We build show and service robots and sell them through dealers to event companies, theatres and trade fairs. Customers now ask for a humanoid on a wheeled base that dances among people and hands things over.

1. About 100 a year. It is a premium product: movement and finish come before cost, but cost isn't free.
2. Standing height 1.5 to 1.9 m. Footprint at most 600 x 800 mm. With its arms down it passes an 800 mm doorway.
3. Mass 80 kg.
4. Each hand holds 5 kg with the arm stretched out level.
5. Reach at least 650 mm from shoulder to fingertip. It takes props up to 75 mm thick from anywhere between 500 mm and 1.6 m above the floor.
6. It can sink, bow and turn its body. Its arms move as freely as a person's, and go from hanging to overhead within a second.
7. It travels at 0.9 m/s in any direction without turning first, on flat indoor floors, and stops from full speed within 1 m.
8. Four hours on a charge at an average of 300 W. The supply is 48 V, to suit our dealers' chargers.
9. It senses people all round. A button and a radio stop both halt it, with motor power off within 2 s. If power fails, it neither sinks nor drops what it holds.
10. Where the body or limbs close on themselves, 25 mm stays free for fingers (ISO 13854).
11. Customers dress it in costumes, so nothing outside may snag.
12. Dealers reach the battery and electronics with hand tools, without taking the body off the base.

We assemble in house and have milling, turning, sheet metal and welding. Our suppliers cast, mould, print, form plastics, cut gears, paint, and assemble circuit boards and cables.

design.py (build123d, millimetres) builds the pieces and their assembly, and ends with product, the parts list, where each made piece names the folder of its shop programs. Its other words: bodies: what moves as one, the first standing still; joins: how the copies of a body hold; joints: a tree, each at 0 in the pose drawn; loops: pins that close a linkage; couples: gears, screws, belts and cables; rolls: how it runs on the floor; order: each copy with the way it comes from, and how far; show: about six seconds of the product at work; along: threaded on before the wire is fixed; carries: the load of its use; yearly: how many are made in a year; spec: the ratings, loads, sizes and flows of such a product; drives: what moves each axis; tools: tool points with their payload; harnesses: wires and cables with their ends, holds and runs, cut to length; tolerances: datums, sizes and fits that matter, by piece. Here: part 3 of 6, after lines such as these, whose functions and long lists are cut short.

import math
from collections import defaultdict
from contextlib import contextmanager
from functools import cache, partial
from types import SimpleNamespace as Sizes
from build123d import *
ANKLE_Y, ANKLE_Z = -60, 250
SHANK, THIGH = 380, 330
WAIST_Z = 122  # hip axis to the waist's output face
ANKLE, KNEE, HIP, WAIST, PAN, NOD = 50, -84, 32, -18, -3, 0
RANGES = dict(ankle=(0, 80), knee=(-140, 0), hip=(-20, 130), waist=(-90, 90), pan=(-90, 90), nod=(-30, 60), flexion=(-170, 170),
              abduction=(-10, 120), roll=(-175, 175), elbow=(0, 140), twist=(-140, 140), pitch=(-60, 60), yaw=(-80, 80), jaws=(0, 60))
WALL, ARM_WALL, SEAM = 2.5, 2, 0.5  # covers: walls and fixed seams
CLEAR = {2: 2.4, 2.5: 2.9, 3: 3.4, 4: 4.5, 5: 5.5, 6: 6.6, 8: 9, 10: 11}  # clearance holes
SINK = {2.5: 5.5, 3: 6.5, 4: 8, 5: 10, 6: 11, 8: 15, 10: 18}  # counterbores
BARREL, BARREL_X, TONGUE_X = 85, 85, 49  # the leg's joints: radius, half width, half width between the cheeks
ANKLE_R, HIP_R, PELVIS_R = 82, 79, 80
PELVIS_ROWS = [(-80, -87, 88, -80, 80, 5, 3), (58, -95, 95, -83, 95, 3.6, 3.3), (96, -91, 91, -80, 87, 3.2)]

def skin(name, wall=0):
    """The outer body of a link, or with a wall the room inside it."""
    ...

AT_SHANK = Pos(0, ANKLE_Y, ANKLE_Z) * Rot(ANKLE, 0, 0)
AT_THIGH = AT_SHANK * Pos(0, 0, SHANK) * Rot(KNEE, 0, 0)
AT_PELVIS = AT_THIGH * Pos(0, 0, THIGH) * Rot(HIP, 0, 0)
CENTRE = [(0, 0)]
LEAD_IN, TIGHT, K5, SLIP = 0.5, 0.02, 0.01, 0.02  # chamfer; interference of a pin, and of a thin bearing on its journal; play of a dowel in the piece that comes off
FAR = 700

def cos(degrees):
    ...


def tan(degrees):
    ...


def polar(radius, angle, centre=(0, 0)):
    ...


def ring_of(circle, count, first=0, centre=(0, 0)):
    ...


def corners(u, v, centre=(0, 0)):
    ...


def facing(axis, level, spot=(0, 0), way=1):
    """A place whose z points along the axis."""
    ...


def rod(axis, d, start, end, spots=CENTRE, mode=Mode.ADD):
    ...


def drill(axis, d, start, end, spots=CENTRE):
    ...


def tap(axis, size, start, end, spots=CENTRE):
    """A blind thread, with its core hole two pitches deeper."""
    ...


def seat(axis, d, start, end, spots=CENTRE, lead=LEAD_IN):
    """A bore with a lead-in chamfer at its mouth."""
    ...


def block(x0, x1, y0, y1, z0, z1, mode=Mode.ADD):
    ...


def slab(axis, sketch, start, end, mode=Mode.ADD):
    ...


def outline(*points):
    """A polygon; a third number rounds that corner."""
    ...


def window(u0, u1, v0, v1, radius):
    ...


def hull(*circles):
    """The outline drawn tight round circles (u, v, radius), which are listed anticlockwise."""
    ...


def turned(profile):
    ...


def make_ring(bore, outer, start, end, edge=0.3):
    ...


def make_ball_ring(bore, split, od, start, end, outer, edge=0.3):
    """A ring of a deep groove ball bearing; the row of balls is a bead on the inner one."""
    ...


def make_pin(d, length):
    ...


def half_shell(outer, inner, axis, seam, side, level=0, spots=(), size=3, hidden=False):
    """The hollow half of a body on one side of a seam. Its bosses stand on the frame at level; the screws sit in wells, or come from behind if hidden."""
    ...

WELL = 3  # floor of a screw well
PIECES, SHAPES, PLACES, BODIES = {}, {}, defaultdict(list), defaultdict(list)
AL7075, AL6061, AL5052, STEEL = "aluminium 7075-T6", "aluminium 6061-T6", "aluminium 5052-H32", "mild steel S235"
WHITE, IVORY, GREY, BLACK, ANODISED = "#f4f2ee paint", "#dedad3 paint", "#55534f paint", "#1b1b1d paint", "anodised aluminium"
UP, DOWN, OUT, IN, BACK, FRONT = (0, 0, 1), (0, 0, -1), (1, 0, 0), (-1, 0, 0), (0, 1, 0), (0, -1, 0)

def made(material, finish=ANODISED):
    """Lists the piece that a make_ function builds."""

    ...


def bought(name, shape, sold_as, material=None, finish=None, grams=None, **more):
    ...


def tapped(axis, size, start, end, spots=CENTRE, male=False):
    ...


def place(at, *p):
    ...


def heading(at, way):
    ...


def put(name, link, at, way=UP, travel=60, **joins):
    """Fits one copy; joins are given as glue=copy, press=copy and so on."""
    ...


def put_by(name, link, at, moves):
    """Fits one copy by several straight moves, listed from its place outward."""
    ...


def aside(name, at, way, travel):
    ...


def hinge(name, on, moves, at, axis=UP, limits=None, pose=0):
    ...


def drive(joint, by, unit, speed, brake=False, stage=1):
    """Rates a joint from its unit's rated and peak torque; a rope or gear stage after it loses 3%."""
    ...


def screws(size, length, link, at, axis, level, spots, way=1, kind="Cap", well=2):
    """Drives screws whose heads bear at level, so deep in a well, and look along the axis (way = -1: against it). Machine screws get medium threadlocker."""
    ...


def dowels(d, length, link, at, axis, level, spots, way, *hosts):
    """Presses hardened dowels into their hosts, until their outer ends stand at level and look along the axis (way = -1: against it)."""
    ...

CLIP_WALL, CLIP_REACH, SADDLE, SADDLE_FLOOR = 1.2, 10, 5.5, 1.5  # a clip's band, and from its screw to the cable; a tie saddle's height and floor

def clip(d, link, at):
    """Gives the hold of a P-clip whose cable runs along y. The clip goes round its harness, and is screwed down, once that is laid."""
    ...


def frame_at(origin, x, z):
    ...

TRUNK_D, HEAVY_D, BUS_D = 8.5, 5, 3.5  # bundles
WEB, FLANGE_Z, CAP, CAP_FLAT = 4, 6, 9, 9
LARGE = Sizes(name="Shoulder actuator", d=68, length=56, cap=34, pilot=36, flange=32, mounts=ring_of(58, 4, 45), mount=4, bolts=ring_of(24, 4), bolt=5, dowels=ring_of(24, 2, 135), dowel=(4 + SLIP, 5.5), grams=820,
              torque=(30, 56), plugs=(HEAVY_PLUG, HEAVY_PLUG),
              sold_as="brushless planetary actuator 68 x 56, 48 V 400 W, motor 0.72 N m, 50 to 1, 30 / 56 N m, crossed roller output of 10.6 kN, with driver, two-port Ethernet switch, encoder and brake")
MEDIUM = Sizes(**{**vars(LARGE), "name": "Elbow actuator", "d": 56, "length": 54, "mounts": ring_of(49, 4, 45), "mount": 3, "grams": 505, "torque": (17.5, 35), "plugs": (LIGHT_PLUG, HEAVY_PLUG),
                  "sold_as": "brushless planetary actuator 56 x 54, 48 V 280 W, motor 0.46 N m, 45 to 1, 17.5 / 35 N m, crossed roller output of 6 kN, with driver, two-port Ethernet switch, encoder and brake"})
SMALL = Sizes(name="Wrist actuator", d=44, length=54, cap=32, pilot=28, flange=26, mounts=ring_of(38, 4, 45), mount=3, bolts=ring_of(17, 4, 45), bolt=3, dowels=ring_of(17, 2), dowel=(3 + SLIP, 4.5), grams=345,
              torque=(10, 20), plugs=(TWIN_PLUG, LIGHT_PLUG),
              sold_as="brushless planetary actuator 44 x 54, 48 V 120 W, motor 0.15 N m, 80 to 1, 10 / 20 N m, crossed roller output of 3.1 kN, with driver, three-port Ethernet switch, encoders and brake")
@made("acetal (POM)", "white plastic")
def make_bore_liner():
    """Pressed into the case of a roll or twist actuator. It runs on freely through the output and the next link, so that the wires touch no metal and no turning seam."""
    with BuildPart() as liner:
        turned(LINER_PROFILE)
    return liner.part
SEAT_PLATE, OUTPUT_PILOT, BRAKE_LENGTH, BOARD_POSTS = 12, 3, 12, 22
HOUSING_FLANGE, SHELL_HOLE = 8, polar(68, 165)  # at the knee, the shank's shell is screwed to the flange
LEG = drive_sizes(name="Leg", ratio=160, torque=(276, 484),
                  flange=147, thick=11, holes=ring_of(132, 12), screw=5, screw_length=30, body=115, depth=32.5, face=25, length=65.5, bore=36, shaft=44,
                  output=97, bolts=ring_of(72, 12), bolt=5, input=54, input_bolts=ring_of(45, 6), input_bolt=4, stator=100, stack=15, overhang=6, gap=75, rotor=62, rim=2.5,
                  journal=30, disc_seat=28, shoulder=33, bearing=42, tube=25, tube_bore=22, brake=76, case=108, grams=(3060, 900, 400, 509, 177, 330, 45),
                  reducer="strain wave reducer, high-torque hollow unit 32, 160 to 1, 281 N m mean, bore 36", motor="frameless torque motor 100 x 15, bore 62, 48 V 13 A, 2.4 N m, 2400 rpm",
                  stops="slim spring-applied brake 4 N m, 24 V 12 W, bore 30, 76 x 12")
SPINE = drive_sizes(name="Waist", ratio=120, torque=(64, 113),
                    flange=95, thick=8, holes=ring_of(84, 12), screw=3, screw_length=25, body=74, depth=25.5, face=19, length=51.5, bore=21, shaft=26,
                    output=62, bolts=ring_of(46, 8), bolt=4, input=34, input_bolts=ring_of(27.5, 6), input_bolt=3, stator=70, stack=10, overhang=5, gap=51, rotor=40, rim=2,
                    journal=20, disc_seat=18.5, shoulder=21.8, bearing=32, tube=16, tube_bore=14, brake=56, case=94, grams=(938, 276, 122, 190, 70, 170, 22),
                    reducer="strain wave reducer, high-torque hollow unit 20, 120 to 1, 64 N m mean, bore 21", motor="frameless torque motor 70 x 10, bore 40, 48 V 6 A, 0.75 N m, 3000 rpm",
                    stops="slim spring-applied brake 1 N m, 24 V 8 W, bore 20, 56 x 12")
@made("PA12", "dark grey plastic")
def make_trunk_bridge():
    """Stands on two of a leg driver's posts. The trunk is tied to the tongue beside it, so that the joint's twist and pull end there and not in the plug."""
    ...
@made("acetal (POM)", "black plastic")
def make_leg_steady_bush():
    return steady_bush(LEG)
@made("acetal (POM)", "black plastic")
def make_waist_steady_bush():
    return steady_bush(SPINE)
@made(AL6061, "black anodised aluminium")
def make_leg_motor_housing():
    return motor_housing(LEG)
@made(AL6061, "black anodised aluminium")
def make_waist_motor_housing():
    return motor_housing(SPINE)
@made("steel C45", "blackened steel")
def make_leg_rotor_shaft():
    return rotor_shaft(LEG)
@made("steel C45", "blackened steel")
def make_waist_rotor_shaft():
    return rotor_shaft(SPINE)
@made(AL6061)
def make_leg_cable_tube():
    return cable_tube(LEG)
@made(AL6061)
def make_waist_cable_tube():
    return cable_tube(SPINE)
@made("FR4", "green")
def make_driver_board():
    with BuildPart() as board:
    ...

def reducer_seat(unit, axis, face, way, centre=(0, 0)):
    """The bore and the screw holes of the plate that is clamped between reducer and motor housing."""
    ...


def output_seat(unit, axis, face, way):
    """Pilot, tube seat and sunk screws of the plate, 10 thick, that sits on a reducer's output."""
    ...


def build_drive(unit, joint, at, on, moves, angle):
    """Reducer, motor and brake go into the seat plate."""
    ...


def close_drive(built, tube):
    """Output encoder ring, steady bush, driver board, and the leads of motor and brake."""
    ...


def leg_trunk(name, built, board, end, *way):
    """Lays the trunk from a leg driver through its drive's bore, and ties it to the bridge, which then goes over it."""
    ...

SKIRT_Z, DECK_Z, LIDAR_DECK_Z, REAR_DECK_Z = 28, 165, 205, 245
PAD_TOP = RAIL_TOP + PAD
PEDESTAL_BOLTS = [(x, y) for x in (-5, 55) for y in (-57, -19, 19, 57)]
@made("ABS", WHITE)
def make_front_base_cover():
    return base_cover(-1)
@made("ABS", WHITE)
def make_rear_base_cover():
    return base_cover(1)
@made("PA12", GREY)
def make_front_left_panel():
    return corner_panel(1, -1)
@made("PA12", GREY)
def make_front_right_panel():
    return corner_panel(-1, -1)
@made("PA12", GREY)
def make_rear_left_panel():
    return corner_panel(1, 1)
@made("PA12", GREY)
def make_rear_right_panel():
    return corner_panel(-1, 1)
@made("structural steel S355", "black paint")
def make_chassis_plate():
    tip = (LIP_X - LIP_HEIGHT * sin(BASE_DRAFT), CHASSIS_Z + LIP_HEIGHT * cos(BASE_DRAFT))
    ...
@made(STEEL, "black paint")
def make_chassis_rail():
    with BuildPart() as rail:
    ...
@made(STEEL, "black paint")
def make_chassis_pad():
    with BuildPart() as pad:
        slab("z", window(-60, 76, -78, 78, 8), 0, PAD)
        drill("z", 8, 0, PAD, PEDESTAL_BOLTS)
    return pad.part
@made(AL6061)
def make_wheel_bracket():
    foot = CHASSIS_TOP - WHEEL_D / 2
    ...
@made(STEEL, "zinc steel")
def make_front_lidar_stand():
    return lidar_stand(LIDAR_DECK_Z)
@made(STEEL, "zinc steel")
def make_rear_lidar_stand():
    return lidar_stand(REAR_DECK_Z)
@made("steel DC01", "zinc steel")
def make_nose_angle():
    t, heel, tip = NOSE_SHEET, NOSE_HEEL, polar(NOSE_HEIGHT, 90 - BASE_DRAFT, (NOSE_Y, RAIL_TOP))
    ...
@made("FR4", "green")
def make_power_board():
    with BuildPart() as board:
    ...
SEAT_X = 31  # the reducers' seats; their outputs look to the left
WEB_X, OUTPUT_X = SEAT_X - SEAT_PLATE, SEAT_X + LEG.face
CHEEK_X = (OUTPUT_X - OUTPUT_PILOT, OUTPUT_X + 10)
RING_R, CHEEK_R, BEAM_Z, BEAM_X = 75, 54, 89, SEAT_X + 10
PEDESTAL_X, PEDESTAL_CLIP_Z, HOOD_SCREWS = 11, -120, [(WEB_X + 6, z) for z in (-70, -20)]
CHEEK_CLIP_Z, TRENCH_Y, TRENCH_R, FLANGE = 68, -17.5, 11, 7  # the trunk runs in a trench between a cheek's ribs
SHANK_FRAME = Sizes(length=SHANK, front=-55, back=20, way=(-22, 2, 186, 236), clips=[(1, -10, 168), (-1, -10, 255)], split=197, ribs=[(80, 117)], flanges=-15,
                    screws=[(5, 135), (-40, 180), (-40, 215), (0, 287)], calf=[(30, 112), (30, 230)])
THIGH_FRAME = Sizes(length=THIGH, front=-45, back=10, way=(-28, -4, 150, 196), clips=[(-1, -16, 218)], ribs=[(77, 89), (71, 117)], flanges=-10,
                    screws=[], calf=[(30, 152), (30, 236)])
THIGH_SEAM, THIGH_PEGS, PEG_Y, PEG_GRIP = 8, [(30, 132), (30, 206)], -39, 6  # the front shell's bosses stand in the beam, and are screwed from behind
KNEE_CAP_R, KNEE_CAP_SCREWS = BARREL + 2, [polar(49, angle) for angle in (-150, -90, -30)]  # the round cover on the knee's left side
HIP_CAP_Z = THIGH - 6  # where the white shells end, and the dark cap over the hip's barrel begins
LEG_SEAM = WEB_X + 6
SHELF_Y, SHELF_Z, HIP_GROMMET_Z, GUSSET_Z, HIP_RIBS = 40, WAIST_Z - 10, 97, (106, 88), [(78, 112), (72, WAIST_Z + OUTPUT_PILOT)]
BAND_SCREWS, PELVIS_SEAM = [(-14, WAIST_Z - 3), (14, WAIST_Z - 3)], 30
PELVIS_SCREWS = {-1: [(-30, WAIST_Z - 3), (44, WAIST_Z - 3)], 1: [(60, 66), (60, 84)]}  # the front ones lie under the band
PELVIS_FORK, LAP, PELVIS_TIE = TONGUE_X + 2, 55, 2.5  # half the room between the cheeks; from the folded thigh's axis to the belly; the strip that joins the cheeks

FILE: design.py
@made(AL7075)
def make_ankle_pedestal():
    foot = PAD_TOP - ANKLE_Z
    with BuildPart() as pedestal:
        slab("x", hull((0, 0, RING_R), (-RING_R, foot, 0), (RING_R, foot, 0)), WEB_X, SEAT_X)
        block(PEDESTAL_X, SEAT_X + 8, -RING_R, RING_R, foot, -RING_R - 5)
        block(-16, 66, -RING_R, RING_R, foot, foot + 11)
        reducer_seat(LEG, "x", SEAT_X, 1)
        drill("z", CLEAR[8], foot, foot + 11, PEDESTAL_BOLTS)
        tap("x", 4, PEDESTAL_X, PEDESTAL_X + 8, [(0, PEDESTAL_CLIP_Z + CLIP_REACH)])
        for side in (1, -1):
            tap("y", 4, side * RING_R, side * (RING_R - 8), HOOD_SCREWS)
    return pedestal.part


def cheek_ribs(cheek, steps, *trench):
    """Deepens a cheek from the drive's axis upward, on both sides of a trench through circles (y, z, radius)."""
    for face, end in steps:
        with BuildSketch(mode=Mode.PRIVATE) as ribs:
            add(cheek)
            add(outline((-60, 30), (-46, -9), (FAR, -9), (FAR, end), (-60, end)), mode=Mode.INTERSECT)  # the shell slides on over the front corner
            for pair in zip(trench, trench[1:]):
                add(hull(*pair), mode=Mode.SUBTRACT)
        slab("x", ribs.sketch, CHEEK_X[1], face)


def leg_frame(link):
    """A beam, solid against twist and with two deep flanges against sway, cranked from the output of one drive to the seat of the next."""
    front, back, top = link.front, link.back, link.length - RING_R + 12
    with BuildPart() as frame:
        with BuildSketch(mode=Mode.PRIVATE) as web:
            add(outline((front, BEAM_Z), (back, BEAM_Z), (back, link.length), (front, link.length)))
            with Locations((0, link.length)):
                Circle(RING_R)
            fillet([v for v in web.vertices() if BEAM_Z + 1 < v.Y < link.length - 1], 20)
        slab("x", web.sketch, WEB_X, SEAT_X)
        block(SEAT_X, BEAM_X, front, back, BEAM_Z, top)
        for y in (front, back - FLANGE):
            block(link.flanges, WEB_X, y, y + FLANGE, BEAM_Z, top)
        for face, way in ((SEAT_X, FAR), (WEB_X, -FAR)):
            drill("x", 2 * RING_R, face, way, [(0, link.length)])
        block(SEAT_X, CHEEK_X[1], front, back, BEAM_Z, BEAM_Z + 28)
        with BuildSketch(mode=Mode.PRIVATE) as cheek:
            add(outline((front, 0), (back, 0), (back, BEAM_Z + 28), (front, BEAM_Z + 28)))
            Circle(CHEEK_R + 3)
            fillet([v for v in cheek.vertices() if 1 < v.Y < BEAM_Z - 1], 20)
        slab("x", cheek.sketch, *CHEEK_X)
        cheek_ribs(cheek.sketch, link.ribs, (0, 0, 14), (TRENCH_Y, 31, TRENCH_R), (TRENCH_Y, top, TRENCH_R))
        slab("x", window(*link.way, 10), WEB_X, BEAM_X, Mode.SUBTRACT)
        reducer_seat(LEG, "x", SEAT_X, 1, (0, link.length))
        output_seat(LEG, "x", OUTPUT_X, 1)
        drill("x", 4, *CHEEK_X, [(TRENCH_Y - CLIP_REACH / 2, CHEEK_CLIP_Z)])
        for side, face in ((1, BEAM_X), (-1, WEB_X)):
            if spots := link.screws + [(y + CLIP_REACH, z) for at, y, z in link.clips if at == side]:
                tap("x", 4, face, face - side * 7, spots)
        tap("y", 4, back, back - 7, link.calf)
        if link is THIGH_FRAME:
            tap("x", 4, CHEEK_X[1], CHEEK_X[1] - 6, KNEE_CAP_SCREWS)
            drill("y", 8.5, front, PEG_Y, THIGH_PEGS)
            drill("y", CLEAR[3], front, back, THIGH_PEGS)
            drill("y", SINK[3], PEG_Y + PEG_GRIP, back, THIGH_PEGS)
        else:
            slab("x", hull((back + 8, top - 17.5, 10), (back + 11, top - 37, 10)), -FAR, FAR, Mode.SUBTRACT)  # room for the shell's hollow behind the knee
    return frame.part


@made(AL7075)
def make_shank_frame():
    return leg_frame(SHANK_FRAME)


@made(AL7075)
def make_thigh_frame():
    return leg_frame(THIGH_FRAME)


@made(AL7075, "black anodised aluminium")
def make_hip_yoke():
    top = WAIST_Z + OUTPUT_PILOT
    with BuildPart() as yoke:
        with BuildSketch(mode=Mode.PRIVATE) as cheek:
            add(outline((-SHELF_Y, 0), (SHELF_Y, 0), (SHELF_Y, top), (-SHELF_Y, top)))
            Circle(CHEEK_R)
            fillet([v for v in cheek.vertices() if 1 < v.Y < top - 1], 20)
        slab("x", cheek.sketch, *CHEEK_X)
        cheek_ribs(cheek.sketch & outline(*corners(SHELF_Y, FAR, (0, FAR + 7))), HIP_RIBS, (0, 0, 14), (0, 31, TRENCH_R), (0, HIP_GROMMET_Z, 13.6), (0, top, 13.6))
        for side, z in zip((-1, 1), GUSSET_Z):  # the front one is shallow, for the folded thigh
            block(-36, CHEEK_X[0], side * SHELF_Y, 0, z, top)
        slab("x", window(FLANGE - SHELF_Y, SHELF_Y - FLANGE, 60, SHELF_Z, 10.5), -FAR, CHEEK_X[0], Mode.SUBTRACT)  # between the gussets
        output_seat(LEG, "x", OUTPUT_X, 1)
        output_seat(SPINE, "z", WAIST_Z, -1)
        seat("x", 24, *CHEEK_X[::-1], [(0, HIP_GROMMET_Z)], 1.5)
        drill("x", 4, *CHEEK_X, [(-CLIP_REACH / 2, CHEEK_CLIP_Z - 8)])
        for side in (1, -1):
            tap("y", 3, side * SHELF_Y, side * (SHELF_Y - 6), PELVIS_SCREWS[side] + BAND_SCREWS)
    return yoke.part


def ankle_hood(side):
    foot, inner = DECK_Z + 1 - ANKLE_Z, ANKLE_R - 1 - WALL
    with BuildPart() as hood:
        slab("x", hull((0, 0, ANKLE_R - 1), (1 - ANKLE_R, foot, 0), (ANKLE_R - 1, foot, 0)), -TONGUE_X, TONGUE_X)
        slab("x", hull((0, 0, inner), (-inner, foot - 1, 0), (inner, foot - 1, 0)), -FAR, FAR, Mode.SUBTRACT)
        block(-FAR, FAR, side * SEAM / 2, -side * FAR, -FAR, FAR, Mode.SUBTRACT)
        for x in (TONGUE_X - 0.8, 0.8 - TONGUE_X):
            block(x - 0.8, x + 0.8, side * 59, side * (inner + 1), foot, -20)
        rod("y", 12, side * RING_R, side * (inner + 1), HOOD_SCREWS)
        drill("y", SINK[4] + 0.5, side * (RING_R + WELL), side * FAR, HOOD_SCREWS)
        drill("y", CLEAR[4], -FAR, FAR, HOOD_SCREWS)
    return hood.part


@made("PA12", WHITE)
def make_front_ankle_hood():
    return ankle_hood(-1)


@made("PA12", WHITE)
def make_rear_ankle_hood():
    return ankle_hood(1)


SCOOP = (58, 190)  # the deepest place of the shank's hollow back
# Behind the knee the shank has a closed hollow, whose roof goes on round the barrel. The thigh's back is notched to suit: fully folded, they stay 25 apart (ISO 13854, fingers).
HOLLOW_X, HOLLOW_FLOOR = -55, ((21.5, 298), (62, 172))  # its side, and two places on its floor
THIGH_NOTCH, NOTCH_WALL = (THIGH_FRAME.back + 2.4, 108), 2  # the notch's upper corner
CALF = (74, 78, 254)  # the cover in it: half width less 10, from, to
KNEE_SCREW, KNEE_SCREW_X = (SHELL_HOLE[1], SHANK - SHELL_HOLE[0]), WEB_X - HOUSING_FLANGE
HATCH_X, HATCH_Y, HATCH_GAP = -33, (-25, 36), 2.5  # the cover over the knee motor's lead; warm air leaves by the gap along two of its edges
HATCH_SCREWS = [Pos(-24, 0, SHANK) * Rot(angle, 0, 0) * Pos(0, 0, BARREL - 0.5) for angle in (4, -12)]
HEEL_Z, HEEL_RIB_Y = 43, 50  # the back wall's blunt lower edge, and the free edge of its rib


def knee_hollow(wall):
    (y0, z0), (y1, z1) = HOLLOW_FLOOR
    slope = (y1 - y0) / (z0 - z1)
    floor = [(y0 + slope * (z0 - z) - wall * math.hypot(1, slope), z) for z in (SHANK, CALF[1] + 20)]
    with BuildSketch() as hollow:
        add(outline(*floor, (FAR, floor[1][1]), (FAR, SHANK)))
        with Locations((1, SHANK)):  # runs out into the barrel
            Circle(BARREL - 0.7 - wall, mode=Mode.SUBTRACT)
        fillet(hollow.vertices().sort_by(Axis.X)[0], 3 + wall)
    return hollow.sketch


@cache
def shank_body(wall=0):
    """Flat sides with rounded edges, a straight shin and a hollow back that takes the folded thigh."""
    lean = 16
    with BuildPart() as shank:
        with BuildSketch(Plane.YZ):
            with BuildLine():
                knee = CenterArc((0, SHANK), BARREL - wall, -lean, 180 + lean + 0.45)
                ankle = CenterArc((0, 0), ANKLE_R - wall, 180.45, 180 + lean - 0.45)
                Line(knee @ 1, ankle @ 0)
                Spline(ankle @ 1, (SCOOP[0] - wall, SCOOP[1]), knee @ 0, tangents=(ankle % 1, knee % 0))
            make_face()
        extrude(amount=BARREL_X - wall, both=True)
        fillet([e for e in shank.edges() if abs(e.center().X) > 1], 13 - wall)
        slab("x", knee_hollow(wall), HOLLOW_X - wall, FAR, Mode.SUBTRACT)
    return shank.part


def leg_shell(half, link, end):
    """A half shell is printed in two lengths, which are screwed on one by one."""
    with BuildPart() as shell:
        add(half)
        block(-FAR, FAR, -FAR, FAR, link.split + end * SEAM / 2, -end * FAR, Mode.SUBTRACT)  # longer than the printer
    return shell.part


@cache
def shank_shell(side):
    with BuildPart() as rib:  # stiffens the heel, under the service opening
        block(-FAR, WEB_X - 1, HEEL_RIB_Y, FAR, CALF[1] - 4, CALF[1])
        add(shank_body(1), mode=Mode.INTERSECT)
    with BuildPart() as shell:
        add(half_shell(shank_body(), shank_body(WALL), "x", LEG_SEAM, side, BEAM_X if side > 0 else WEB_X, SHANK_FRAME.screws, 4))
        slab("x", hull((0, 0, ANKLE_R + 1.5), (-100, 18, ANKLE_R + 1.5), (0, -100, ANKLE_R + 1.5)), -TONGUE_X - 1.5, TONGUE_X + 1.5, Mode.SUBTRACT)  # the hood's way
        block(-TONGUE_X - 1.5, TONGUE_X + 1.5, 0, FAR, 0, HEEL_Z, Mode.SUBTRACT)
        if side < 0:
            add(rib.part)
        drill("x", 2 * BARREL + 5, TONGUE_X, FAR, [(0, SHANK)])  # the thigh's cheek
        block(TONGUE_X, FAR, -FAR, 0, SHANK - 28, FAR, Mode.SUBTRACT)  # blunts the shin's edge there
        slab("y", window(-CALF[0] + 10, CALF[0] - 10, CALF[1] + 10, CALF[2] - 10, 10), 30, FAR, Mode.SUBTRACT)  # service opening
    return shell.part


@made("PA12", WHITE)
def make_lower_left_shank_shell():
    return leg_shell(shank_shell(1), SHANK_FRAME, -1)


@made("PA12", WHITE)
def make_upper_left_shank_shell():
    return leg_shell(shank_shell(1), SHANK_FRAME, 1)


@made("PA12", WHITE)
def make_lower_right_shank_shell():
    return leg_shell(shank_shell(-1), SHANK_FRAME, -1)


def knee_patch(plan, outer, inner):
    """A part of a tube round the knee, at the shank's end."""
    with BuildPart() as patch:
        rod("x", 2 * outer, -BARREL_X, BARREL_X, [(0, SHANK)])
        drill("x", 2 * inner, -BARREL_X, BARREL_X, [(0, SHANK)])
        slab("z", plan, SHANK, FAR, Mode.INTERSECT)
    return patch.part


@made("PA12", WHITE)
def make_upper_right_shank_shell():
    front, back = HATCH_Y
    with BuildPart() as boss:
        rod("x", SINK[4] + 3.5, KNEE_SCREW_X, -FAR, [KNEE_SCREW])
        add(shank_body(1), mode=Mode.INTERSECT)
    with BuildPart() as shell:
        add(leg_shell(shank_shell(-1), SHANK_FRAME, 1))
        add(boss.part)
        drill("x", CLEAR[4], KNEE_SCREW_X, -FAR, [KNEE_SCREW])
        drill("x", SINK[4] + 0.5, KNEE_SCREW_X - WELL, -FAR, [KNEE_SCREW])
        add(knee_patch(window(HATCH_X - 4, HATCH_X + 16, front - 5, back + 6, 2), BARREL - 1, BARREL - WALL - 5))  # the hatch's ledge
        add(knee_patch(window(HATCH_X - SEAM, FAR, front - SEAM, back + HATCH_GAP, 3), BARREL + 1, BARREL - WALL - 0.1), mode=Mode.SUBTRACT)
        with Locations(*HATCH_SCREWS):
            Cylinder(2.3 / 2, 16, mode=Mode.SUBTRACT)
    return shell.part


@made("PA12", WHITE)
def make_knee_hatch():
    with BuildPart() as hatch:
        add(knee_patch(window(HATCH_X, LEG_SEAM - HATCH_GAP, *HATCH_Y, 2.5), BARREL, BARREL - WALL - 0.1))
        with Locations(*HATCH_SCREWS):
            Cylinder(SINK[3] / 2, 2, align=(Align.CENTER, Align.CENTER, Align.MIN), mode=Mode.SUBTRACT)
            Cylinder(CLEAR[3] / 2, 8, mode=Mode.SUBTRACT)
    return hatch.part


@made("PA12", GREY)
def make_calf_cover():
    with BuildPart() as bosses:
        rod("y", SINK[4] + 3.5, SHANK_FRAME.back, FAR, SHANK_FRAME.calf)
        add(shank_body(-1), mode=Mode.INTERSECT)
    with BuildPart() as cover:
        add(shank_body(-2))
        add(shank_body(-0.3), mode=Mode.SUBTRACT)
        slab("y", window(-CALF[0] - 10, CALF[0] + 10, *CALF[1:], 18), 30, FAR, Mode.INTERSECT)
        add(bosses.part)
        drill("y", CLEAR[4], 0, FAR, SHANK_FRAME.calf)
        drill("y", SINK[4] + 0.5, SHANK_FRAME.back + WELL, FAR, SHANK_FRAME.calf)
    return cover.part


def thigh_notch(wall):
    y, z = THIGH_NOTCH[0] - wall, THIGH_NOTCH[1] + wall * tan(22.5)
    with BuildSketch() as notch:
        add(outline((y, 60), (y + 50, 60), (y + 50, z + 50), (y, z, 12 + wall)))
        Circle(BARREL + 1 - wall, mode=Mode.SUBTRACT)
    return notch.sketch


def hip_barrel(wall):
    with BuildPart() as barrel:
        rod("x", 2 * (HIP_R - wall), wall - TONGUE_X - 0.6, TONGUE_X + 0.6 - wall, [(0, THIGH)])
        fillet(barrel.edges().filter_by(GeomType.CIRCLE), 5 - wall)
    return barrel.part


def hip_openings():
    """For the reducer's output on the left, and for the motor and its leads on the right."""
    drill("x", LEG.body + 4, 0, FAR, [(0, THIGH)])
    drill("x", 2 * HIP_R - 10.5, 0, -FAR, [(0, THIGH)])


@cache
def thigh_body(hollow):
    """The thigh's outside, or the room in it."""
    with BuildPart() as thigh:
        add(skin("thigh", hollow * WALL))
        add(hip_barrel(hollow * ARM_WALL))
        slab("x", thigh_notch(hollow * NOTCH_WALL), -FAR, FAR, Mode.SUBTRACT)
    return thigh.part

def thigh_shell(side):
    """One shell wraps the front and both sides; the other is a lid on the back."""
    fixing = (PEG_Y, THIGH_PEGS, 3, True) if side < 0 else (THIGH_FRAME.back, THIGH_FRAME.calf, 4)
    with BuildPart() as shell:
        add(half_shell(thigh_body(False), thigh_body(True), "y", THIGH_SEAM, side, *fixing))
        drill("x", 2 * KNEE_CAP_R + SEAM, -FAR, FAR)
        block(-FAR, FAR, -FAR, FAR, HIP_CAP_Z, FAR, Mode.SUBTRACT)
        hip_openings()
    return shell.part


@made("PA12", WHITE)
def make_knee_cap():
    with BuildPart() as cap:
        add(half_shell(thigh_body(False), thigh_body(True), "x", TONGUE_X + 1.5, 1, CHEEK_X[1], KNEE_CAP_SCREWS, 4))
        rod("x", 2 * KNEE_CAP_R - SEAM, 0, FAR, mode=Mode.INTERSECT)
    return cap.part


@made("PA12", WHITE)
def make_front_thigh_shell():
    return thigh_shell(-1)


@made("PA12", WHITE)
def make_rear_thigh_shell():
    return thigh_shell(1)


HIP_SCREW = (SHELL_HOLE[1], THIGH - SHELL_HOLE[0])


@made("PA12", BLACK)
def make_hip_cap():
    with BuildPart() as cap:
        add(hip_barrel(0))
        add(hip_barrel(ARM_WALL), mode=Mode.SUBTRACT)
        hip_openings()
        slab("x", hull((*HIP_SCREW, 5), (*polar(HIP_R - 6, 75, (0, THIGH)), 5)), KNEE_SCREW_X, KNEE_SCREW_X - WELL)
        drill("x", CLEAR[4], 0, KNEE_SCREW_X, [HIP_SCREW])
        block(-FAR, FAR, -FAR, FAR, HIP_CAP_Z + SEAM, -FAR, Mode.SUBTRACT)
    return cap.part


def thigh_way(grow):
    """What the thigh sweeps between the cheeks, from leaning back to fully folded."""
    back, front = (-90 - limit for limit in RANGES["hip"])
    with BuildSketch() as way:
        Circle(HIP_R + 2.5 + grow)
        add(hull((0, 0, LAP + grow), (*polar(200, front), LAP + grow), (*polar(200, (front + back) / 2), LAP + grow)))
        add(hull((0, 0, HIP_R + 2 + grow), (*polar(200, (front + back) / 2), LAP + grow), (*polar(150, back), 70 + grow)))
    return way.sketch


def lap_cut(half, grow):
    slab("x", thigh_way(grow), -half - grow, half + grow, Mode.SUBTRACT)


def pelvis_shell(side):
    """Two tapering cheeks, with walls toward the thigh. In front, a strip under the waist band joins them."""
    with BuildPart() as room:
        add(skin("pelvis", WALL))
        if side < 0:
            with BuildPart(mode=Mode.PRIVATE) as walls:
                block(-PELVIS_FORK - WALL, PELVIS_FORK + WALL, -FAR, -SHELF_Y - 1, 0, FAR)
                drill("x", 2 * PELVIS_R + 1, -FAR, FAR)
            add(walls.part, mode=Mode.SUBTRACT)
    with BuildPart() as shell:
        add(half_shell(skin("pelvis"), room.part, "y", PELVIS_SEAM, side, SHELF_Y, PELVIS_SCREWS[1] if side > 0 else ()))
        lap_cut(PELVIS_FORK, 0)
        block(-PELVIS_FORK, PELVIS_FORK, PELVIS_SEAM, FAR, -FAR, 20, Mode.SUBTRACT)  # blunts the seat's edge
        if side < 0:
            face, top = -SHELF_Y - PELVIS_TIE, WAIST_Z + OUTPUT_PILOT
            block(-PELVIS_FORK, PELVIS_FORK, -FAR, PELVIS_SEAM, HIP_R, FAR, Mode.SUBTRACT)
            block(-PELVIS_FORK - 11, PELVIS_FORK + 11, face, -SHELF_Y, top - 11, top)
            for way in (1, -1):
                for inner, end in ((1, PELVIS_ROWS[-1][0]), (WALL + SEAM, top)):
                    block(way * (PELVIS_FORK + inner), way * (PELVIS_FORK + 11), face - 6, -SHELF_Y - 1, PELVIS_R, end)
            drill("y", CLEAR[3], -SHELF_Y, face, PELVIS_SCREWS[-1] + BAND_SCREWS)
    return shell.part


@made("PA12", WHITE)
def make_front_pelvis_shell():
    return pelvis_shell(-1)


@made("PA12", GREY)
def make_rear_pelvis_shell():
    return pelvis_shell(1)


@made("PA12", BLACK)
def make_front_waist_band():
    """Its belly is scooped out for the folded thigh, and closed."""
    level = -SHELF_Y - PELVIS_TIE
    with BuildPart() as room:
        add(skin("band", WALL))
        lap_cut(PELVIS_FORK, WALL)
    with BuildPart() as band:
        add(half_shell(skin("band"), room.part, "y", 0, -1, level, BAND_SCREWS))
        lap_cut(PELVIS_FORK, 0)
        block(-PELVIS_FORK - 12, PELVIS_FORK + 12, level - 2, 1, 0, WAIST_Z - 8.5, Mode.SUBTRACT)
    return band.part


@made("PA12", BLACK)
def make_rear_waist_band():
    return half_shell(skin("band"), skin("band", WALL), "y", 0, 1, SHELF_Y, BAND_SCREWS)


def drive_place(link, z):
    return link * Pos(SEAT_X, 0, z) * Rot(0, 90, 0)


def hang_link(built, name, at):
    """Bolts a link to a drive's output, lines the bore, and closes the drive."""
    with aside(name.lower(), at, OUT, 30):
        frame = put(name, built.moves, at)
        waist = build_waist(frame) if built.joint == "hip" else None
        hold = clip(TRUNK_D, built.moves, at * frame_at((CHEEK_X[1], CLIP_REACH / 2 + TRENCH_Y * (not waist), CHEEK_CLIP_Z - 8 * bool(waist)), FRONT, OUT))
    screws(LEG.bolt, 12, built.moves, at, "x", OUTPUT_X + 5, LEG.bolts, well=20)
    return close_drive(built, put("Leg cable tube", built.moves, drive_place(at, 0), DOWN, 130, glue=frame)), waist, hold


def fit_shank_shell(side):
    name, travel = ("left shank shell", 45) if side > 0 else ("right shank shell", 140)
    put_by(f"Lower {name}", "shank", AT_SHANK, [(8, 0, 0), (8, 0, 14), (36, 0, 36)] if side > 0 else [(-travel, 0, 0)])  # over the lidar's deck
    put(f"Upper {name}", "shank", AT_SHANK, (side, 0, 0), travel)
    screws(4, 8, "shank", AT_SHANK, "x", BEAM_X + WELL if side > 0 else WEB_X - WELL, SHANK_FRAME.screws, side, "Button")


def fit_thigh_shells():
    put("Front thigh shell", "thigh", AT_THIGH, FRONT, 110)
    screws(2.9, 16, "thigh", AT_THIGH, "y", PEG_Y + PEG_GRIP, THIGH_PEGS, kind="Tapping", well=45)
    put("Rear thigh shell", "thigh", AT_THIGH, BACK, 70)
    screws(4, 8, "thigh", AT_THIGH, "y", THIGH_FRAME.back + WELL, THIGH_FRAME.calf, kind="Button", well=55)
    put("Knee cap", "thigh", AT_THIGH, OUT, 40)
    screws(4, 8, "thigh", AT_THIGH, "x", CHEEK_X[1] + WELL, KNEE_CAP_SCREWS, kind="Button", well=16)


def beam_clips(frame, link, at):
    return [clip(TRUNK_D, link, at * frame_at((BEAM_X if side > 0 else WEB_X, y, z), BACK, (side, 0, 0))) for side, y, z in frame.clips]


def build_leg(end):
    """Goes on from the ankle trunk's free end. Gives the waist's driver board, and the waist trunk's upper hold and end."""
    foot, last, board, way = Pos(0, ANKLE_Y, ANKLE_Z), None, None, []
    for joint, on, moves, name, below, at, angle, speed in (
            ("ankle", "base", "shank", "Shank frame", drive_place(foot, 0), AT_SHANK, ANKLE, 60),
            ("knee", "shank", "thigh", "Thigh frame", drive_place(AT_SHANK, SHANK), AT_THIGH, KNEE, 90),
            ("hip", "thigh", "pelvis", "Hip yoke", drive_place(AT_THIGH, THIGH), AT_PELVIS, HIP, 90)):
        hinge(joint, on, moves, below, UP, RANGES[joint], angle)
        built = build_drive(LEG, joint, below, on, moves, angle)
        drive(joint, built.by, LEG, speed, True)
        if joint == "ankle":
            for half, side in (("Front", -1), ("Rear", 1)):
                put(f"{half} ankle hood", "base", foot, (0, side, 0), 30)
                screws(4, 8, "base", foot, "y", side * (RING_R + WELL), HOOD_SCREWS, side, "Button", 8)
        else:
            end = {"ref": "J1"}
            leg_trunk(f"{joint.capitalize()} trunk", last, board, end, *way)
        if joint == "knee":
            fit_shank_shell(1)
        if joint == "hip":
            put("Hip cap", on, AT_THIGH, UP, 90)
            screws(4, 10, on, AT_THIGH, "x", KNEE_SCREW_X - WELL, [HIP_SCREW], -1, "Button")
        board, waist, hold = hang_link(built, name, at)
        end.update(board=board, after=board)
        last, way = built, [place(at, -45, 2, 0), place(at, 50, 0, 0), place(at, 72, -13 * (joint != "hip"), 26), hold]
        if joint == "ankle":
            outer, inner = beam_clips(SHANK_FRAME, moves, at)
            way += [place(at, 71, -16, 120), outer, place(at, 30, -10, 211), inner, place(at, -30, -16, 285)]
        if joint == "knee":
            way += [place(at, 71, -16, 114), place(at, 30, -16, 173), *beam_clips(THIGH_FRAME, moves, at), place(at, -30, -6, 244)]
    post, end = {}, {"ref": "J1", "fitted_in_place": True, "keyed": "by length"}
    leg_trunk("Waist trunk", last, board, end, *way, *[place(AT_PELVIS, *p) for p in ((60, 0, HIP_GROMMET_Z), (20, 0, HIP_GROMMET_Z - 2), (0, 0, WAIST_Z), (0, 0, 225))], post)
    return waist, post, end


def cover_leg():
    fit_shank_shell(-1)
    screws(4, 10, "shank", AT_SHANK, "x", KNEE_SCREW_X - WELL, [KNEE_SCREW], -1, "Button")
    put("Knee hatch", "shank", AT_SHANK, UP, 15)
    for spot in HATCH_SCREWS:
        screws(2.9, 9.5, "shank", AT_SHANK * spot, "z", 0, CENTRE, kind="Tapping")
    put("Calf cover", "shank", AT_SHANK, BACK, 55)
    screws(4, 8, "shank", AT_SHANK, "y", SHANK_FRAME.back + WELL, SHANK_FRAME.calf, kind="Button")
    fit_thigh_shells()
    tie = -SHELF_Y - PELVIS_TIE
    put("Front pelvis shell", "pelvis", AT_PELVIS, FRONT, 120)
    screws(3, 8, "pelvis", AT_PELVIS, "y", tie, PELVIS_SCREWS[-1], -1, "Button")
    put("Front waist band", "pelvis", AT_PELVIS, FRONT, 100)
    screws(3, 10, "pelvis", AT_PELVIS, "y", tie - WELL, BAND_SCREWS, -1, "Button")
    for name, spots in (("Rear pelvis shell", PELVIS_SCREWS[1]), ("Rear waist band", BAND_SCREWS)):
        put(name, "pelvis", AT_PELVIS, BACK, 100)
        screws(3, 8, "pelvis", AT_PELVIS, "y", SHELF_Y + WELL, spots, kind="Button")


# ---------------------------------------------------------------- rope joints
# The carrying plate's face lies on z = 0 and its actuator toward +x. Above it follow the next link's tongue and the pulley.
PLATE, PLATE_FACE = 14, 5.5  # PLATE_FACE: from the arm's middle
ROLLER_W, NIP, CLAMP_Z = 10, 0.2, 5.5  # the bearing stands proud of its seat by the nip, so that the clamp ring bears on it alone
HUB_BORE, HUB_BACK, HUB_SEAT = 14, -14, 2.7
TONGUE, GRIP_AT, PULLEY_WEB, PULLEY_TURN = (6, 16), 26, 4, -120
READER_ANGLE, READER_HOLES = 60, [(13, -7), (13, 7)]  # from the rim of the hub's flange
READER_GAP = 0.4  # between the reader's head and the face of the encoder ring, which is bonded flush with the hub's back
SHOULDER_AXIS = Sizes(name="Shoulder", bore=40, od=65, flange=47, lip=58, r=40, clamp_holes=ring_of(71.5, 12), hub_screw=4, hub_holes=ring_of(29, 6, 30),
                      tongue=32, pulley_holes=ring_of(54, 6, 30), dowels=ring_of(54, 2), slot=8, bundle=HEAVY_D, static_kn=10.6, grams=(92, 68))
ELBOW_AXIS = Sizes(name="Elbow", bore=30, od=55, flange=36, lip=48, r=35, clamp_holes=ring_of(61.5, 8, 15), hub_screw=3, hub_holes=ring_of(22.5, 6, 30),
                   tongue=28, pulley_holes=ring_of(44, 6, 30), dowels=[], slot=6, bundle=BUS_D, static_kn=8.36, grams=(71, 49))
ELBOW_LEAN = 16  # of the line from the elbow to its actuator
RIM, RIB, SHIM, CURL = 0.8, 1, 0.2, 105  # widths of a wheel's rims and of the rib between its tracks; friction shim; degrees that a rope curls in to its nipple


def rope_sizes(**given):
    """pulley, spool: pitch diameters. rise: the boss that carries the actuator. split: where the upper track begins. lip: how far the rims stand over the bed.
    entries: where the ropes enter pulley and spool in the middle of the range, each on its own side. curl: the radius on which they do."""
    rope = Sizes(**given)
    rope.track = rope.d * rope.falls + 0.2
    rope.levels = (rope.split - RIB - rope.track / 2, rope.split + rope.track / 2)
    rope.top = rope.split + rope.track + RIM
    return rope


# A joint has a rope for each way, with a track and a nipple of its own on both wheels. Breaking load over the pull at rated and at peak torque:
# shoulder 9.6 kN over 1.58 and 2.95, elbow 7.2 over 0.92 and 1.84, wrist 3.6 over 0.67 and 1.07. A rope that stretches shows between motor and joint encoder.
HEAVY_ROPE = dict(d=1.5, kn=2.4, spool=38, lip=2, curl=9, nipple=6, slot=2.7, rise=13, split=24, entries=(220, 120))
SHOULDER_ROPE = rope_sizes(**HEAVY_ROPE, name="Shoulder rope", falls=4, pulley=79, apart=77, motor=LARGE, axis=SHOULDER_AXIS, grams=13)
ELBOW_ROPE = rope_sizes(**HEAVY_ROPE, name="Elbow rope", falls=3, pulley=66, apart=69, motor=MEDIUM, axis=ELBOW_AXIS, grams=9)
WRIST_ROPE = rope_sizes(name="Wrist rope", d=1.3, kn=1.8, falls=2, pulley=39, spool=30, apart=100, lip=1.5, curl=7, nipple=4, slot=1.7, split=11.1, entries=(200, 42), motor=SMALL, grams=3)
# The other spools make three quarters of a turn at most. That of flexion makes two: its ropes lie in one helix of 2.25 turns on an open bed, and run on at that lead to the drum.
FLEXION_ROPE = rope_sizes(**{**vars(SHOULDER_ROPE), "rise": 0, "split": 22.5, "entries": (265, 328)})
FLEXION_ROPE.levels, LONG_SPOOL_LEVEL = (9.9, 22.3), 5.9


def rope_bed(rope, pitch, low, high=None):
    """The channel in a wheel's rim for a rope at one level, or for all up to another, from below upward."""
    floor, low, high = (pitch - rope.d) / 2, low - rope.track / 2, (high or low) + rope.track / 2
    return [(floor + rope.lip, low), (floor, low), (floor, high), (floor + rope.lip, high)]


def tracks(rope, pitch):
    return [rope_bed(rope, pitch, level) for level in rope.levels]


def rim(beds, bottom):
    radius, top = beds[-1][-1]
    return [(radius, bottom, 0.3), *(corner for bed in beds for corner in bed), (radius, top + RIM, 0.3)]


def curl_angle(pitch, entry):
    """Shorter on the largest wheels, where the drum's neck stands beside the keyhole."""
    return math.copysign(90 if pitch == SHOULDER_ROPE.pulley else CURL, entry)


def nipple_spot(rope, pitch, entry):
    x, y = polar(rope.curl + (rope.slot - rope.d) / 2, curl_angle(pitch, entry), (pitch / 2 - rope.curl, 0))
    return place(Rot(0, 0, entry), x, y, 0)[:2]


def keyhole(rope, pitch, entry):
    """A slot that leaves the bed on a tangent at the entry and curls in to the nipple's seat, anticlockwise if the entry is positive."""
    with BuildSketch() as sketch:
        with BuildLine(mode=Mode.PRIVATE):
            curl = CenterArc(polar(pitch / 2 - rope.curl - 0.05, entry), rope.curl + (rope.slot - rope.d) / 2, entry, curl_angle(pitch, entry))
        SlotArc(curl, rope.slot)
        if pitch == SHOULDER_ROPE.spool:  # the lip outside the slot would run out to nothing, and is cut back
            inside = [tuple(curl @ t)[:2] for t in (0, 0.25, 0.5, 0.7)]
            add(outline(*inside, *[polar(pitch / 2 + 4, math.degrees(math.atan2(y, x))) for x, y in inside[::-1]]))
        with Locations(tuple(nipple_spot(rope, pitch, entry))):
            Circle(rope.nipple / 2 + 0.1)
    return sketch.sketch


def keyholes(rope, pitch, entry, bottom):
    """Outline, mouth and floor of the lower keyhole, which opens downward, and of the upper one, its mirror image."""
    low, high = rope.levels
    return [(keyhole(rope, pitch, entry), bottom, low + rope.track / 2), (keyhole(rope, pitch, -entry), high + rope.track / 2 + RIM, high - rope.track / 2)]


def pockets(listed):
    for sketch, mouth, floor in listed:
        slab("z", sketch, mouth, floor, Mode.SUBTRACT)


def pulley_profile(rope):
    bottom, well = TONGUE[1], rope.axis.tongue - 12
    return [(0, bottom - 1.5), (HUB_BORE / 2 - 0.02, bottom - 1.5, 0.3), (HUB_BORE / 2 - 0.02, bottom), *rim(tracks(rope, rope.pulley), bottom),
            (well, rope.top, 0.3), (well, bottom + PULLEY_WEB), (0, bottom + PULLEY_WEB)]


def pulley_keyholes(rope, bottom=TONGUE[1]):
    return keyholes(rope, rope.pulley, rope.entries[0], bottom)


def pulley(rope):
    with BuildPart() as wheel:
        turned(pulley_profile(rope))
        drill("z", CLEAR[4], TONGUE[1], rope.top, rope.axis.pulley_holes)
        drill("z", SINK[4], TONGUE[1] + PULLEY_WEB, rope.top, rope.axis.pulley_holes)
        if rope.axis.dowels:
            drill("z", 4 + SLIP, TONGUE[1], rope.top, rope.axis.dowels)
        pockets(pulley_keyholes(rope))
    return wheel.part


@made(AL7075, "hard anodised aluminium")
def make_shoulder_pulley():
    return pulley(SHOULDER_ROPE)


@made(AL7075, "hard anodised aluminium")
def make_elbow_pulley():
    return pulley(ELBOW_ROPE)


# An inner spool half has z = 0 on the actuator's web, the outer one on the shim. The entry is set off so that the nipple lies between two bolts.
SPOOL_SEAT, SPOOL_FOOT, SPOOL_BOLT_Z, SPOOL_PILOT, SPOOL_ENTRY = FLANGE_Z - WEB, 0.5, 5.5, 14, 84
OUTER_HALF = SHOULDER_ROPE.track + RIM
OUTER_BED, SPANNER_HOLES = rope_bed(SHOULDER_ROPE, SHOULDER_ROPE.spool, SHOULDER_ROPE.track / 2), ring_of(26, 2, 25)
OUTER_SPOOL_PROFILE = [(SPOOL_PILOT / 2, 0, 0.3), *OUTER_BED[1:], (OUTER_BED[0][0], OUTER_HALF, 0.3), (CLEAR[10] / 2, OUTER_HALF), (CLEAR[10] / 2, 3), (SPOOL_PILOT / 2, 3)]


def inner_bed(rope):
    """Elbow and abduction share the short half."""
    if rope is FLEXION_ROPE:
        return rope_bed(rope, rope.spool, LONG_SPOOL_LEVEL)
    return rope_bed(SHOULDER_ROPE, rope.spool, SHOULDER_ROPE.levels[0] - rope.rise)


def inner_spool_profile(rope):
    bed, face = inner_bed(rope)[: 2 if rope is FLEXION_ROPE else 4], rope.split - rope.rise - SHIM
    return [(0, SPOOL_SEAT), (LARGE.flange / 2, SPOOL_SEAT), (LARGE.flange / 2, SPOOL_FOOT, 0.3), (bed[0][0], SPOOL_FOOT, 0.3), *bed, (bed[-1][0], face),
            (SPOOL_PILOT / 2 - 0.02, face), (SPOOL_PILOT / 2 - 0.02, face + 2.5, 0.3), (0, face + 2.5)]


def inner_keyholes(rope):
    return [(keyhole(rope, rope.spool, -SPOOL_ENTRY), SPOOL_FOOT, inner_bed(rope)[-1][1])]


def outer_keyholes():
    return [(keyhole(SHOULDER_ROPE, SHOULDER_ROPE.spool, SPOOL_ENTRY), OUTER_HALF, 0)]


def inner_spool_half(rope):
    with BuildPart() as spool:
        turned(inner_spool_profile(rope))
        drill("z", CLEAR[LARGE.bolt], 0, FAR, LARGE.bolts)
        drill("z", 9, SPOOL_BOLT_Z, FAR, LARGE.bolts)
        drill("z", 4 - TIGHT, 0, FAR, LARGE.dowels)
        drill("z", 10, 0, FAR)
        pockets(inner_keyholes(rope))
    return spool.part


@made("alloy steel 42CrMo4", "blackened steel")
def make_short_spool_half():
    return inner_spool_half(SHOULDER_ROPE)


@made("alloy steel 42CrMo4", "blackened steel")
def make_long_spool_half():
    return inner_spool_half(FLEXION_ROPE)


@made("alloy steel 42CrMo4", "blackened steel")
def make_outer_spool_half():
    """A pin spanner on a torque wrench turns it against the inner half to tighten both ropes.
    The M10 screw then clamps it with 20 kN on the diamond shim, whose grains key into both faces: at a friction of 0.5 that holds 130 N m."""
    with BuildPart() as spool:
        turned(OUTER_SPOOL_PROFILE)
        drill("z", CLEAR[4], 0, OUTER_HALF, SPANNER_HOLES)
        pockets(outer_keyholes())
    return spool.part


# The long spool runs between two bearings. Its clamping stud ends in a journal for a ball bearing 6903 (2.55 kN static) in a bridge over the ropes.
# With the rope at the outer end, that takes 1.0 kN when 5 kg are held out and 2.4 kN at peak, and the actuator's own bearing 0.55 kN.
STUD_Z, STUD_COLLAR, STUD_PILOT, STUD_RELIEF, STUD_LENGTH, STUD_SOCKET = FLEXION_ROPE.split + OUTER_HALF, 0.5, 2.2, 2.5, 18, (8, 5)
STUD_CHIP_ROOM, KEY_PLAY = 1, 0.1  # under the broached socket, and across its flats
SPOOL_BEARING = Sizes(bore=17, split=21.2, od=30, width=7, z=STUD_Z + STUD_COLLAR)
STUD_TOP, STUD_GROOVE = STUD_COLLAR + SPOOL_BEARING.width, [(5, -STUD_PILOT - STUD_RELIEF), (3.9, -STUD_PILOT - STUD_RELIEF), (3.9, -STUD_PILOT), (5, -STUD_PILOT)]
STUD_PROFILE = [(0, -STUD_LENGTH), (5, -STUD_LENGTH, 1), *STUD_GROOVE, (CLEAR[10] / 2 - 0.015, -STUD_PILOT, 0.2), (CLEAR[10] / 2 - 0.015, 0), (10, 0), (10, STUD_COLLAR),
                (SPOOL_BEARING.bore / 2 - 0.005, STUD_COLLAR), (SPOOL_BEARING.bore / 2 - 0.005, STUD_TOP, LEAD_IN), (0, STUD_TOP)]
BRIDGE_LEGS, BRIDGE_BOLTS, BRIDGE_BOLT_Z = (48, 80, 32, 47), corners(10, 40, (64, 0)), 21  # legs: from and to along the plate, inner and outer face
BRIDGE_LIP, BRIDGE_STEP = SPOOL_BEARING.z + SPOOL_BEARING.width + 0.2, SPOOL_BEARING.z + 3.5


@made("alloy steel 42CrMo4", "blackened steel")
def make_spool_stud():
    flats, depth = STUD_SOCKET
    with BuildPart() as stud:
        turned(STUD_PROFILE)
        drill("z", flats, STUD_TOP, STUD_TOP - depth - STUD_CHIP_ROOM)
        slab("z", outline(*ring_of((flats + KEY_PLAY) / cos(30), 6)), STUD_TOP, STUD_TOP - depth, Mode.SUBTRACT)
    return stud.part


@made(AL7075)
def make_spool_bridge():
    (near, far, inner, outer), centre = BRIDGE_LEGS, [(FLEXION_ROPE.apart, 0)]
    under, lip = SPOOL_BEARING.z, BRIDGE_LIP
    with BuildPart() as bridge:
        with BuildSketch():
            add(window(near, far, -outer, outer, 4))
            with Locations(*centre):
                Circle(SPOOL_BEARING.od / 2 + 3.5)
            fillet([v for v in vertices() if abs(v.X - far) < 0.01 and abs(v.Y) < inner], 8)
        extrude(amount=lip + 1)
        block(-FAR, FAR, -inner, inner, 0, under, Mode.SUBTRACT)
        block(FLEXION_ROPE.apart + 9, FAR, -FAR, FAR, BRIDGE_STEP, FAR, Mode.SUBTRACT)  # under the chest's side, where the ropes don't pull
        seat("z", SPOOL_BEARING.od + 0.02, under, lip, centre, 0.3)
        drill("z", SPOOL_BEARING.od - 3, under, FAR, centre)
        drill("z", CLEAR[5], 0, FAR, BRIDGE_BOLTS)
        drill("z", SINK[5], BRIDGE_BOLT_Z, FAR, BRIDGE_BOLTS)
    return bridge.part


PIECES["Spool stud"]["threads"] = tapped("z", 10, STUD_GROOVE[0][1], -STUD_LENGTH, male=True)
PIECES["Long spool half"]["threads"] = tapped("z", 10, FLEXION_ROPE.split - SHIM + 2.5, SPOOL_SEAT)
bought("Spool bearing outer ring", partial(make_ball_ring, SPOOL_BEARING.bore, SPOOL_BEARING.split, SPOOL_BEARING.od, 0, SPOOL_BEARING.width, True), "BEARING 6903")
bought("Spool bearing inner ring", partial(make_ball_ring, SPOOL_BEARING.bore, SPOOL_BEARING.split, SPOOL_BEARING.od, 0, SPOOL_BEARING.width, False, 0.1), "BEARING 6903")


def hub_profile(axis):
    return [(HUB_BORE / 2, HUB_BACK, 1), (axis.flange / 2, HUB_BACK, 0.3), (axis.flange / 2, NIP - ROLLER_W, 0.3), (axis.bore / 2 - 0.005, NIP - ROLLER_W),
            (axis.bore / 2 - 0.005, HUB_SEAT - 0.5, LEAD_IN), (HUB_BORE / 2, HUB_SEAT - 0.5, LEAD_IN)]


def joint_hub(axis):
    with BuildPart() as hub:
        turned(hub_profile(axis))
        drill("z", CLEAR[axis.hub_screw], HUB_BACK, HUB_SEAT, axis.hub_holes)
    return hub.part


@made(AL7075)
def make_shoulder_hub():
    return joint_hub(SHOULDER_AXIS)


@made(AL7075)
def make_elbow_hub():
    return joint_hub(ELBOW_AXIS)


def clamp_profile(axis):
    return [(axis.lip / 2, NIP, 0.3), (axis.r, NIP, 0.3), (axis.r, CLAMP_Z, 0.3), (axis.lip / 2, CLAMP_Z, 0.3)]


def clamp_ring(axis):
    """Squeezes the halves of the bearing's outer ring together. The shoulder's peak moment puts 1.3 kN on a screw that is tightened to 3."""
    with BuildPart() as ring:
        turned(clamp_profile(axis))
        drill("z", CLEAR[3], 0, CLAMP_Z, axis.clamp_holes)
        drill("z", 6, CLAMP_Z - 3, CLAMP_Z, axis.clamp_holes)
    return ring.part


@made("steel C45", "blackened steel")
def make_shoulder_clamp_ring():
    return clamp_ring(SHOULDER_AXIS)


@made("steel C45", "blackened steel")
def make_elbow_clamp_ring():
    return clamp_ring(ELBOW_AXIS)


def make_rope(rope):
    path = hull((0, 0, rope.pulley / 2), (rope.apart, 0, rope.spool / 2)).wire()
    with BuildPart() as loop:
        for run in path.edges():
            with BuildSketch(Plane(run @ 0, x_dir=UP, z_dir=run % 0)):
                with GridLocations(0.95 * rope.d, 0, rope.falls, 1):
                    RegularPolygon(rope.d / 2, 8, major_radius=False, rotation=22.5)
            sweep(path=run)
    return loop.part


def make_encoder_reader():
    with BuildPart() as reader:
        block(4.5, 16.5, -4.5, 4.5, -PLATE, -PLATE - 5)
        block(0, 4.5, -4.5, 4.5, HUB_BACK - READER_GAP, -PLATE - 5)  # the head, over the ring's track
        block(10, 16, -9.5, 9.5, -PLATE, -PLATE - 2)
        drill("z", CLEAR[2], -PLATE, -PLATE - 2, READER_HOLES)
    return reader.part


def make_wire_grip(axis):
    with BuildPart() as grip:
        block(GRIP_AT - 3, GRIP_AT + 3, -axis.slot / 2, axis.slot / 2, TONGUE[0] + 0.5, TONGUE[1] - 0.5)
        drill("x", axis.bundle, 0, FAR, [(0, sum(TONGUE) / 2)])
    return grip.part


def make_roller_ring(axis, outer):
    """A ring of the crossed roller bearing; the row of rollers is a ridge on the inner one."""
    track, half, middle = (axis.bore + axis.od) / 4 - 0.2, 3.8 * 0.707, ROLLER_W / 2
    edge, face = (track + 0.25, axis.od / 2) if outer else (track - 0.25, axis.bore / 2)
    vee = [(edge + half, middle)] if outer else [(track, middle - half), (track + half, middle), (track, middle + half)]
    seam = [(face - x, middle + z) for x, z in ((0, 0.2), (0.4, 0.2), (0.4, -0.2), (0, -0.2))] if outer else []
    with BuildPart() as ring:
        turned([(face, 0, 0.5), (edge, 0), (edge, middle - half), *vee, (edge, middle + half), (edge, ROLLER_W), (face, ROLLER_W, 0.5), *seam])
    return ring.part


bought("Joint encoder reader", make_encoder_reader, "absolute magnetic encoder reader, axial, 19 bit, 5 V, RS485", "PA6", "black plastic", 3)
bought("Friction shim", partial(make_ring, SPOOL_PILOT + 0.2, 36, -SHIM, 0, 0.02), "diamond-coated friction washer 36 x 14.2 x 0.2", "spring steel", "nickel", 1.3)


def reader_place(axis):
    return Rot(0, 0, READER_ANGLE) * Pos(axis.flange / 2, 0, 0)


def carrier_boss(rope):
    """Lifts the actuator's web to just under the ropes, so that the actuator has the arm's whole width."""
    with BuildPart() as boss:
        rod("z", rope.motor.d + 8, 0, rope.rise, [(rope.apart, 0)])
        drill("z", 2 * rope.axis.r + 1, 0, rope.rise)
    return boss.part


def carrier_features(rope):
    """Bearing seat, actuator pocket and their screw holes, as a tool in the joint's own place."""
    motor, axis, at, face = rope.motor, rope.axis, [(rope.apart, 0)], rope.rise - WEB
    with BuildPart() as plate:
        block(-FAR, FAR, -FAR, FAR, -PLATE, rope.rise)
        seat("z", axis.od, 0, NIP - ROLLER_W)
        drill("z", axis.lip, 0, -PLATE)
        drill("z", 3, 0, -PLATE, axis.clamp_holes)
        tap("z", 2, -PLATE, 5 - PLATE, [place(reader_place(axis), *spot, 0)[:2] for spot in READER_HOLES])
        drill("z", motor.d + 1, face, -PLATE, at)
        seat("z", motor.pilot, face, rope.rise, at)
        drill("z", CLEAR[motor.mount], rope.rise, face, [(x + rope.apart, y) for x, y in motor.mounts])
    with BuildPart() as tool:
        block(-FAR, FAR, -FAR, FAR, -PLATE, rope.rise)
        add(plate.part, mode=Mode.SUBTRACT)
    return tool.part


def wound(rope, at, wheel_at):
    """How far the spool has turned from the middle of its range."""
    x, y, _ = heading(at.inverse() * wheel_at, OUT)
    return math.degrees(math.atan2(y, x)) * rope.pulley / rope.spool


def fit_nipple(rope, pitch, entry, floor, way, link, at, wheel):
    """A drop of retaining compound keeps the nipple in its keyhole while the rope is slack."""
    size = f"{rope.nipple}x{rope.track + RIM:g}"
    bought(f"Rope anchor {size}", partial(make_pin, rope.nipple, rope.track + RIM), f"swaged barrel nipple {size}, comes on its rope", "stainless steel 304", "stainless steel")
    put(f"Rope anchor {size}", link, at * facing("z", floor, nipple_spot(rope, pitch, entry), way), UP, 12, glue=wheel)

def fit_wheel(name, rope, pitch, entry, link, at, travel=10, pins=()):
    """A wheel goes on with both its ropes' nipples in it, and a wrist spool with its dowels."""
    with aside(f"{link} {name.lower()}", at, UP, travel):
        wheel = put(name, link, at)
        if pins:
            dowels(3, 8, link, at, "z", FLANGE_Z - 4, pins, -1, wheel)  # 0.95 kN each at peak
        for level, way in zip(rope.levels, (-1, 1)):
            fit_nipple(rope, pitch, -way * entry, level - way * rope.track / 2, way, link, at, wheel)
    return wheel
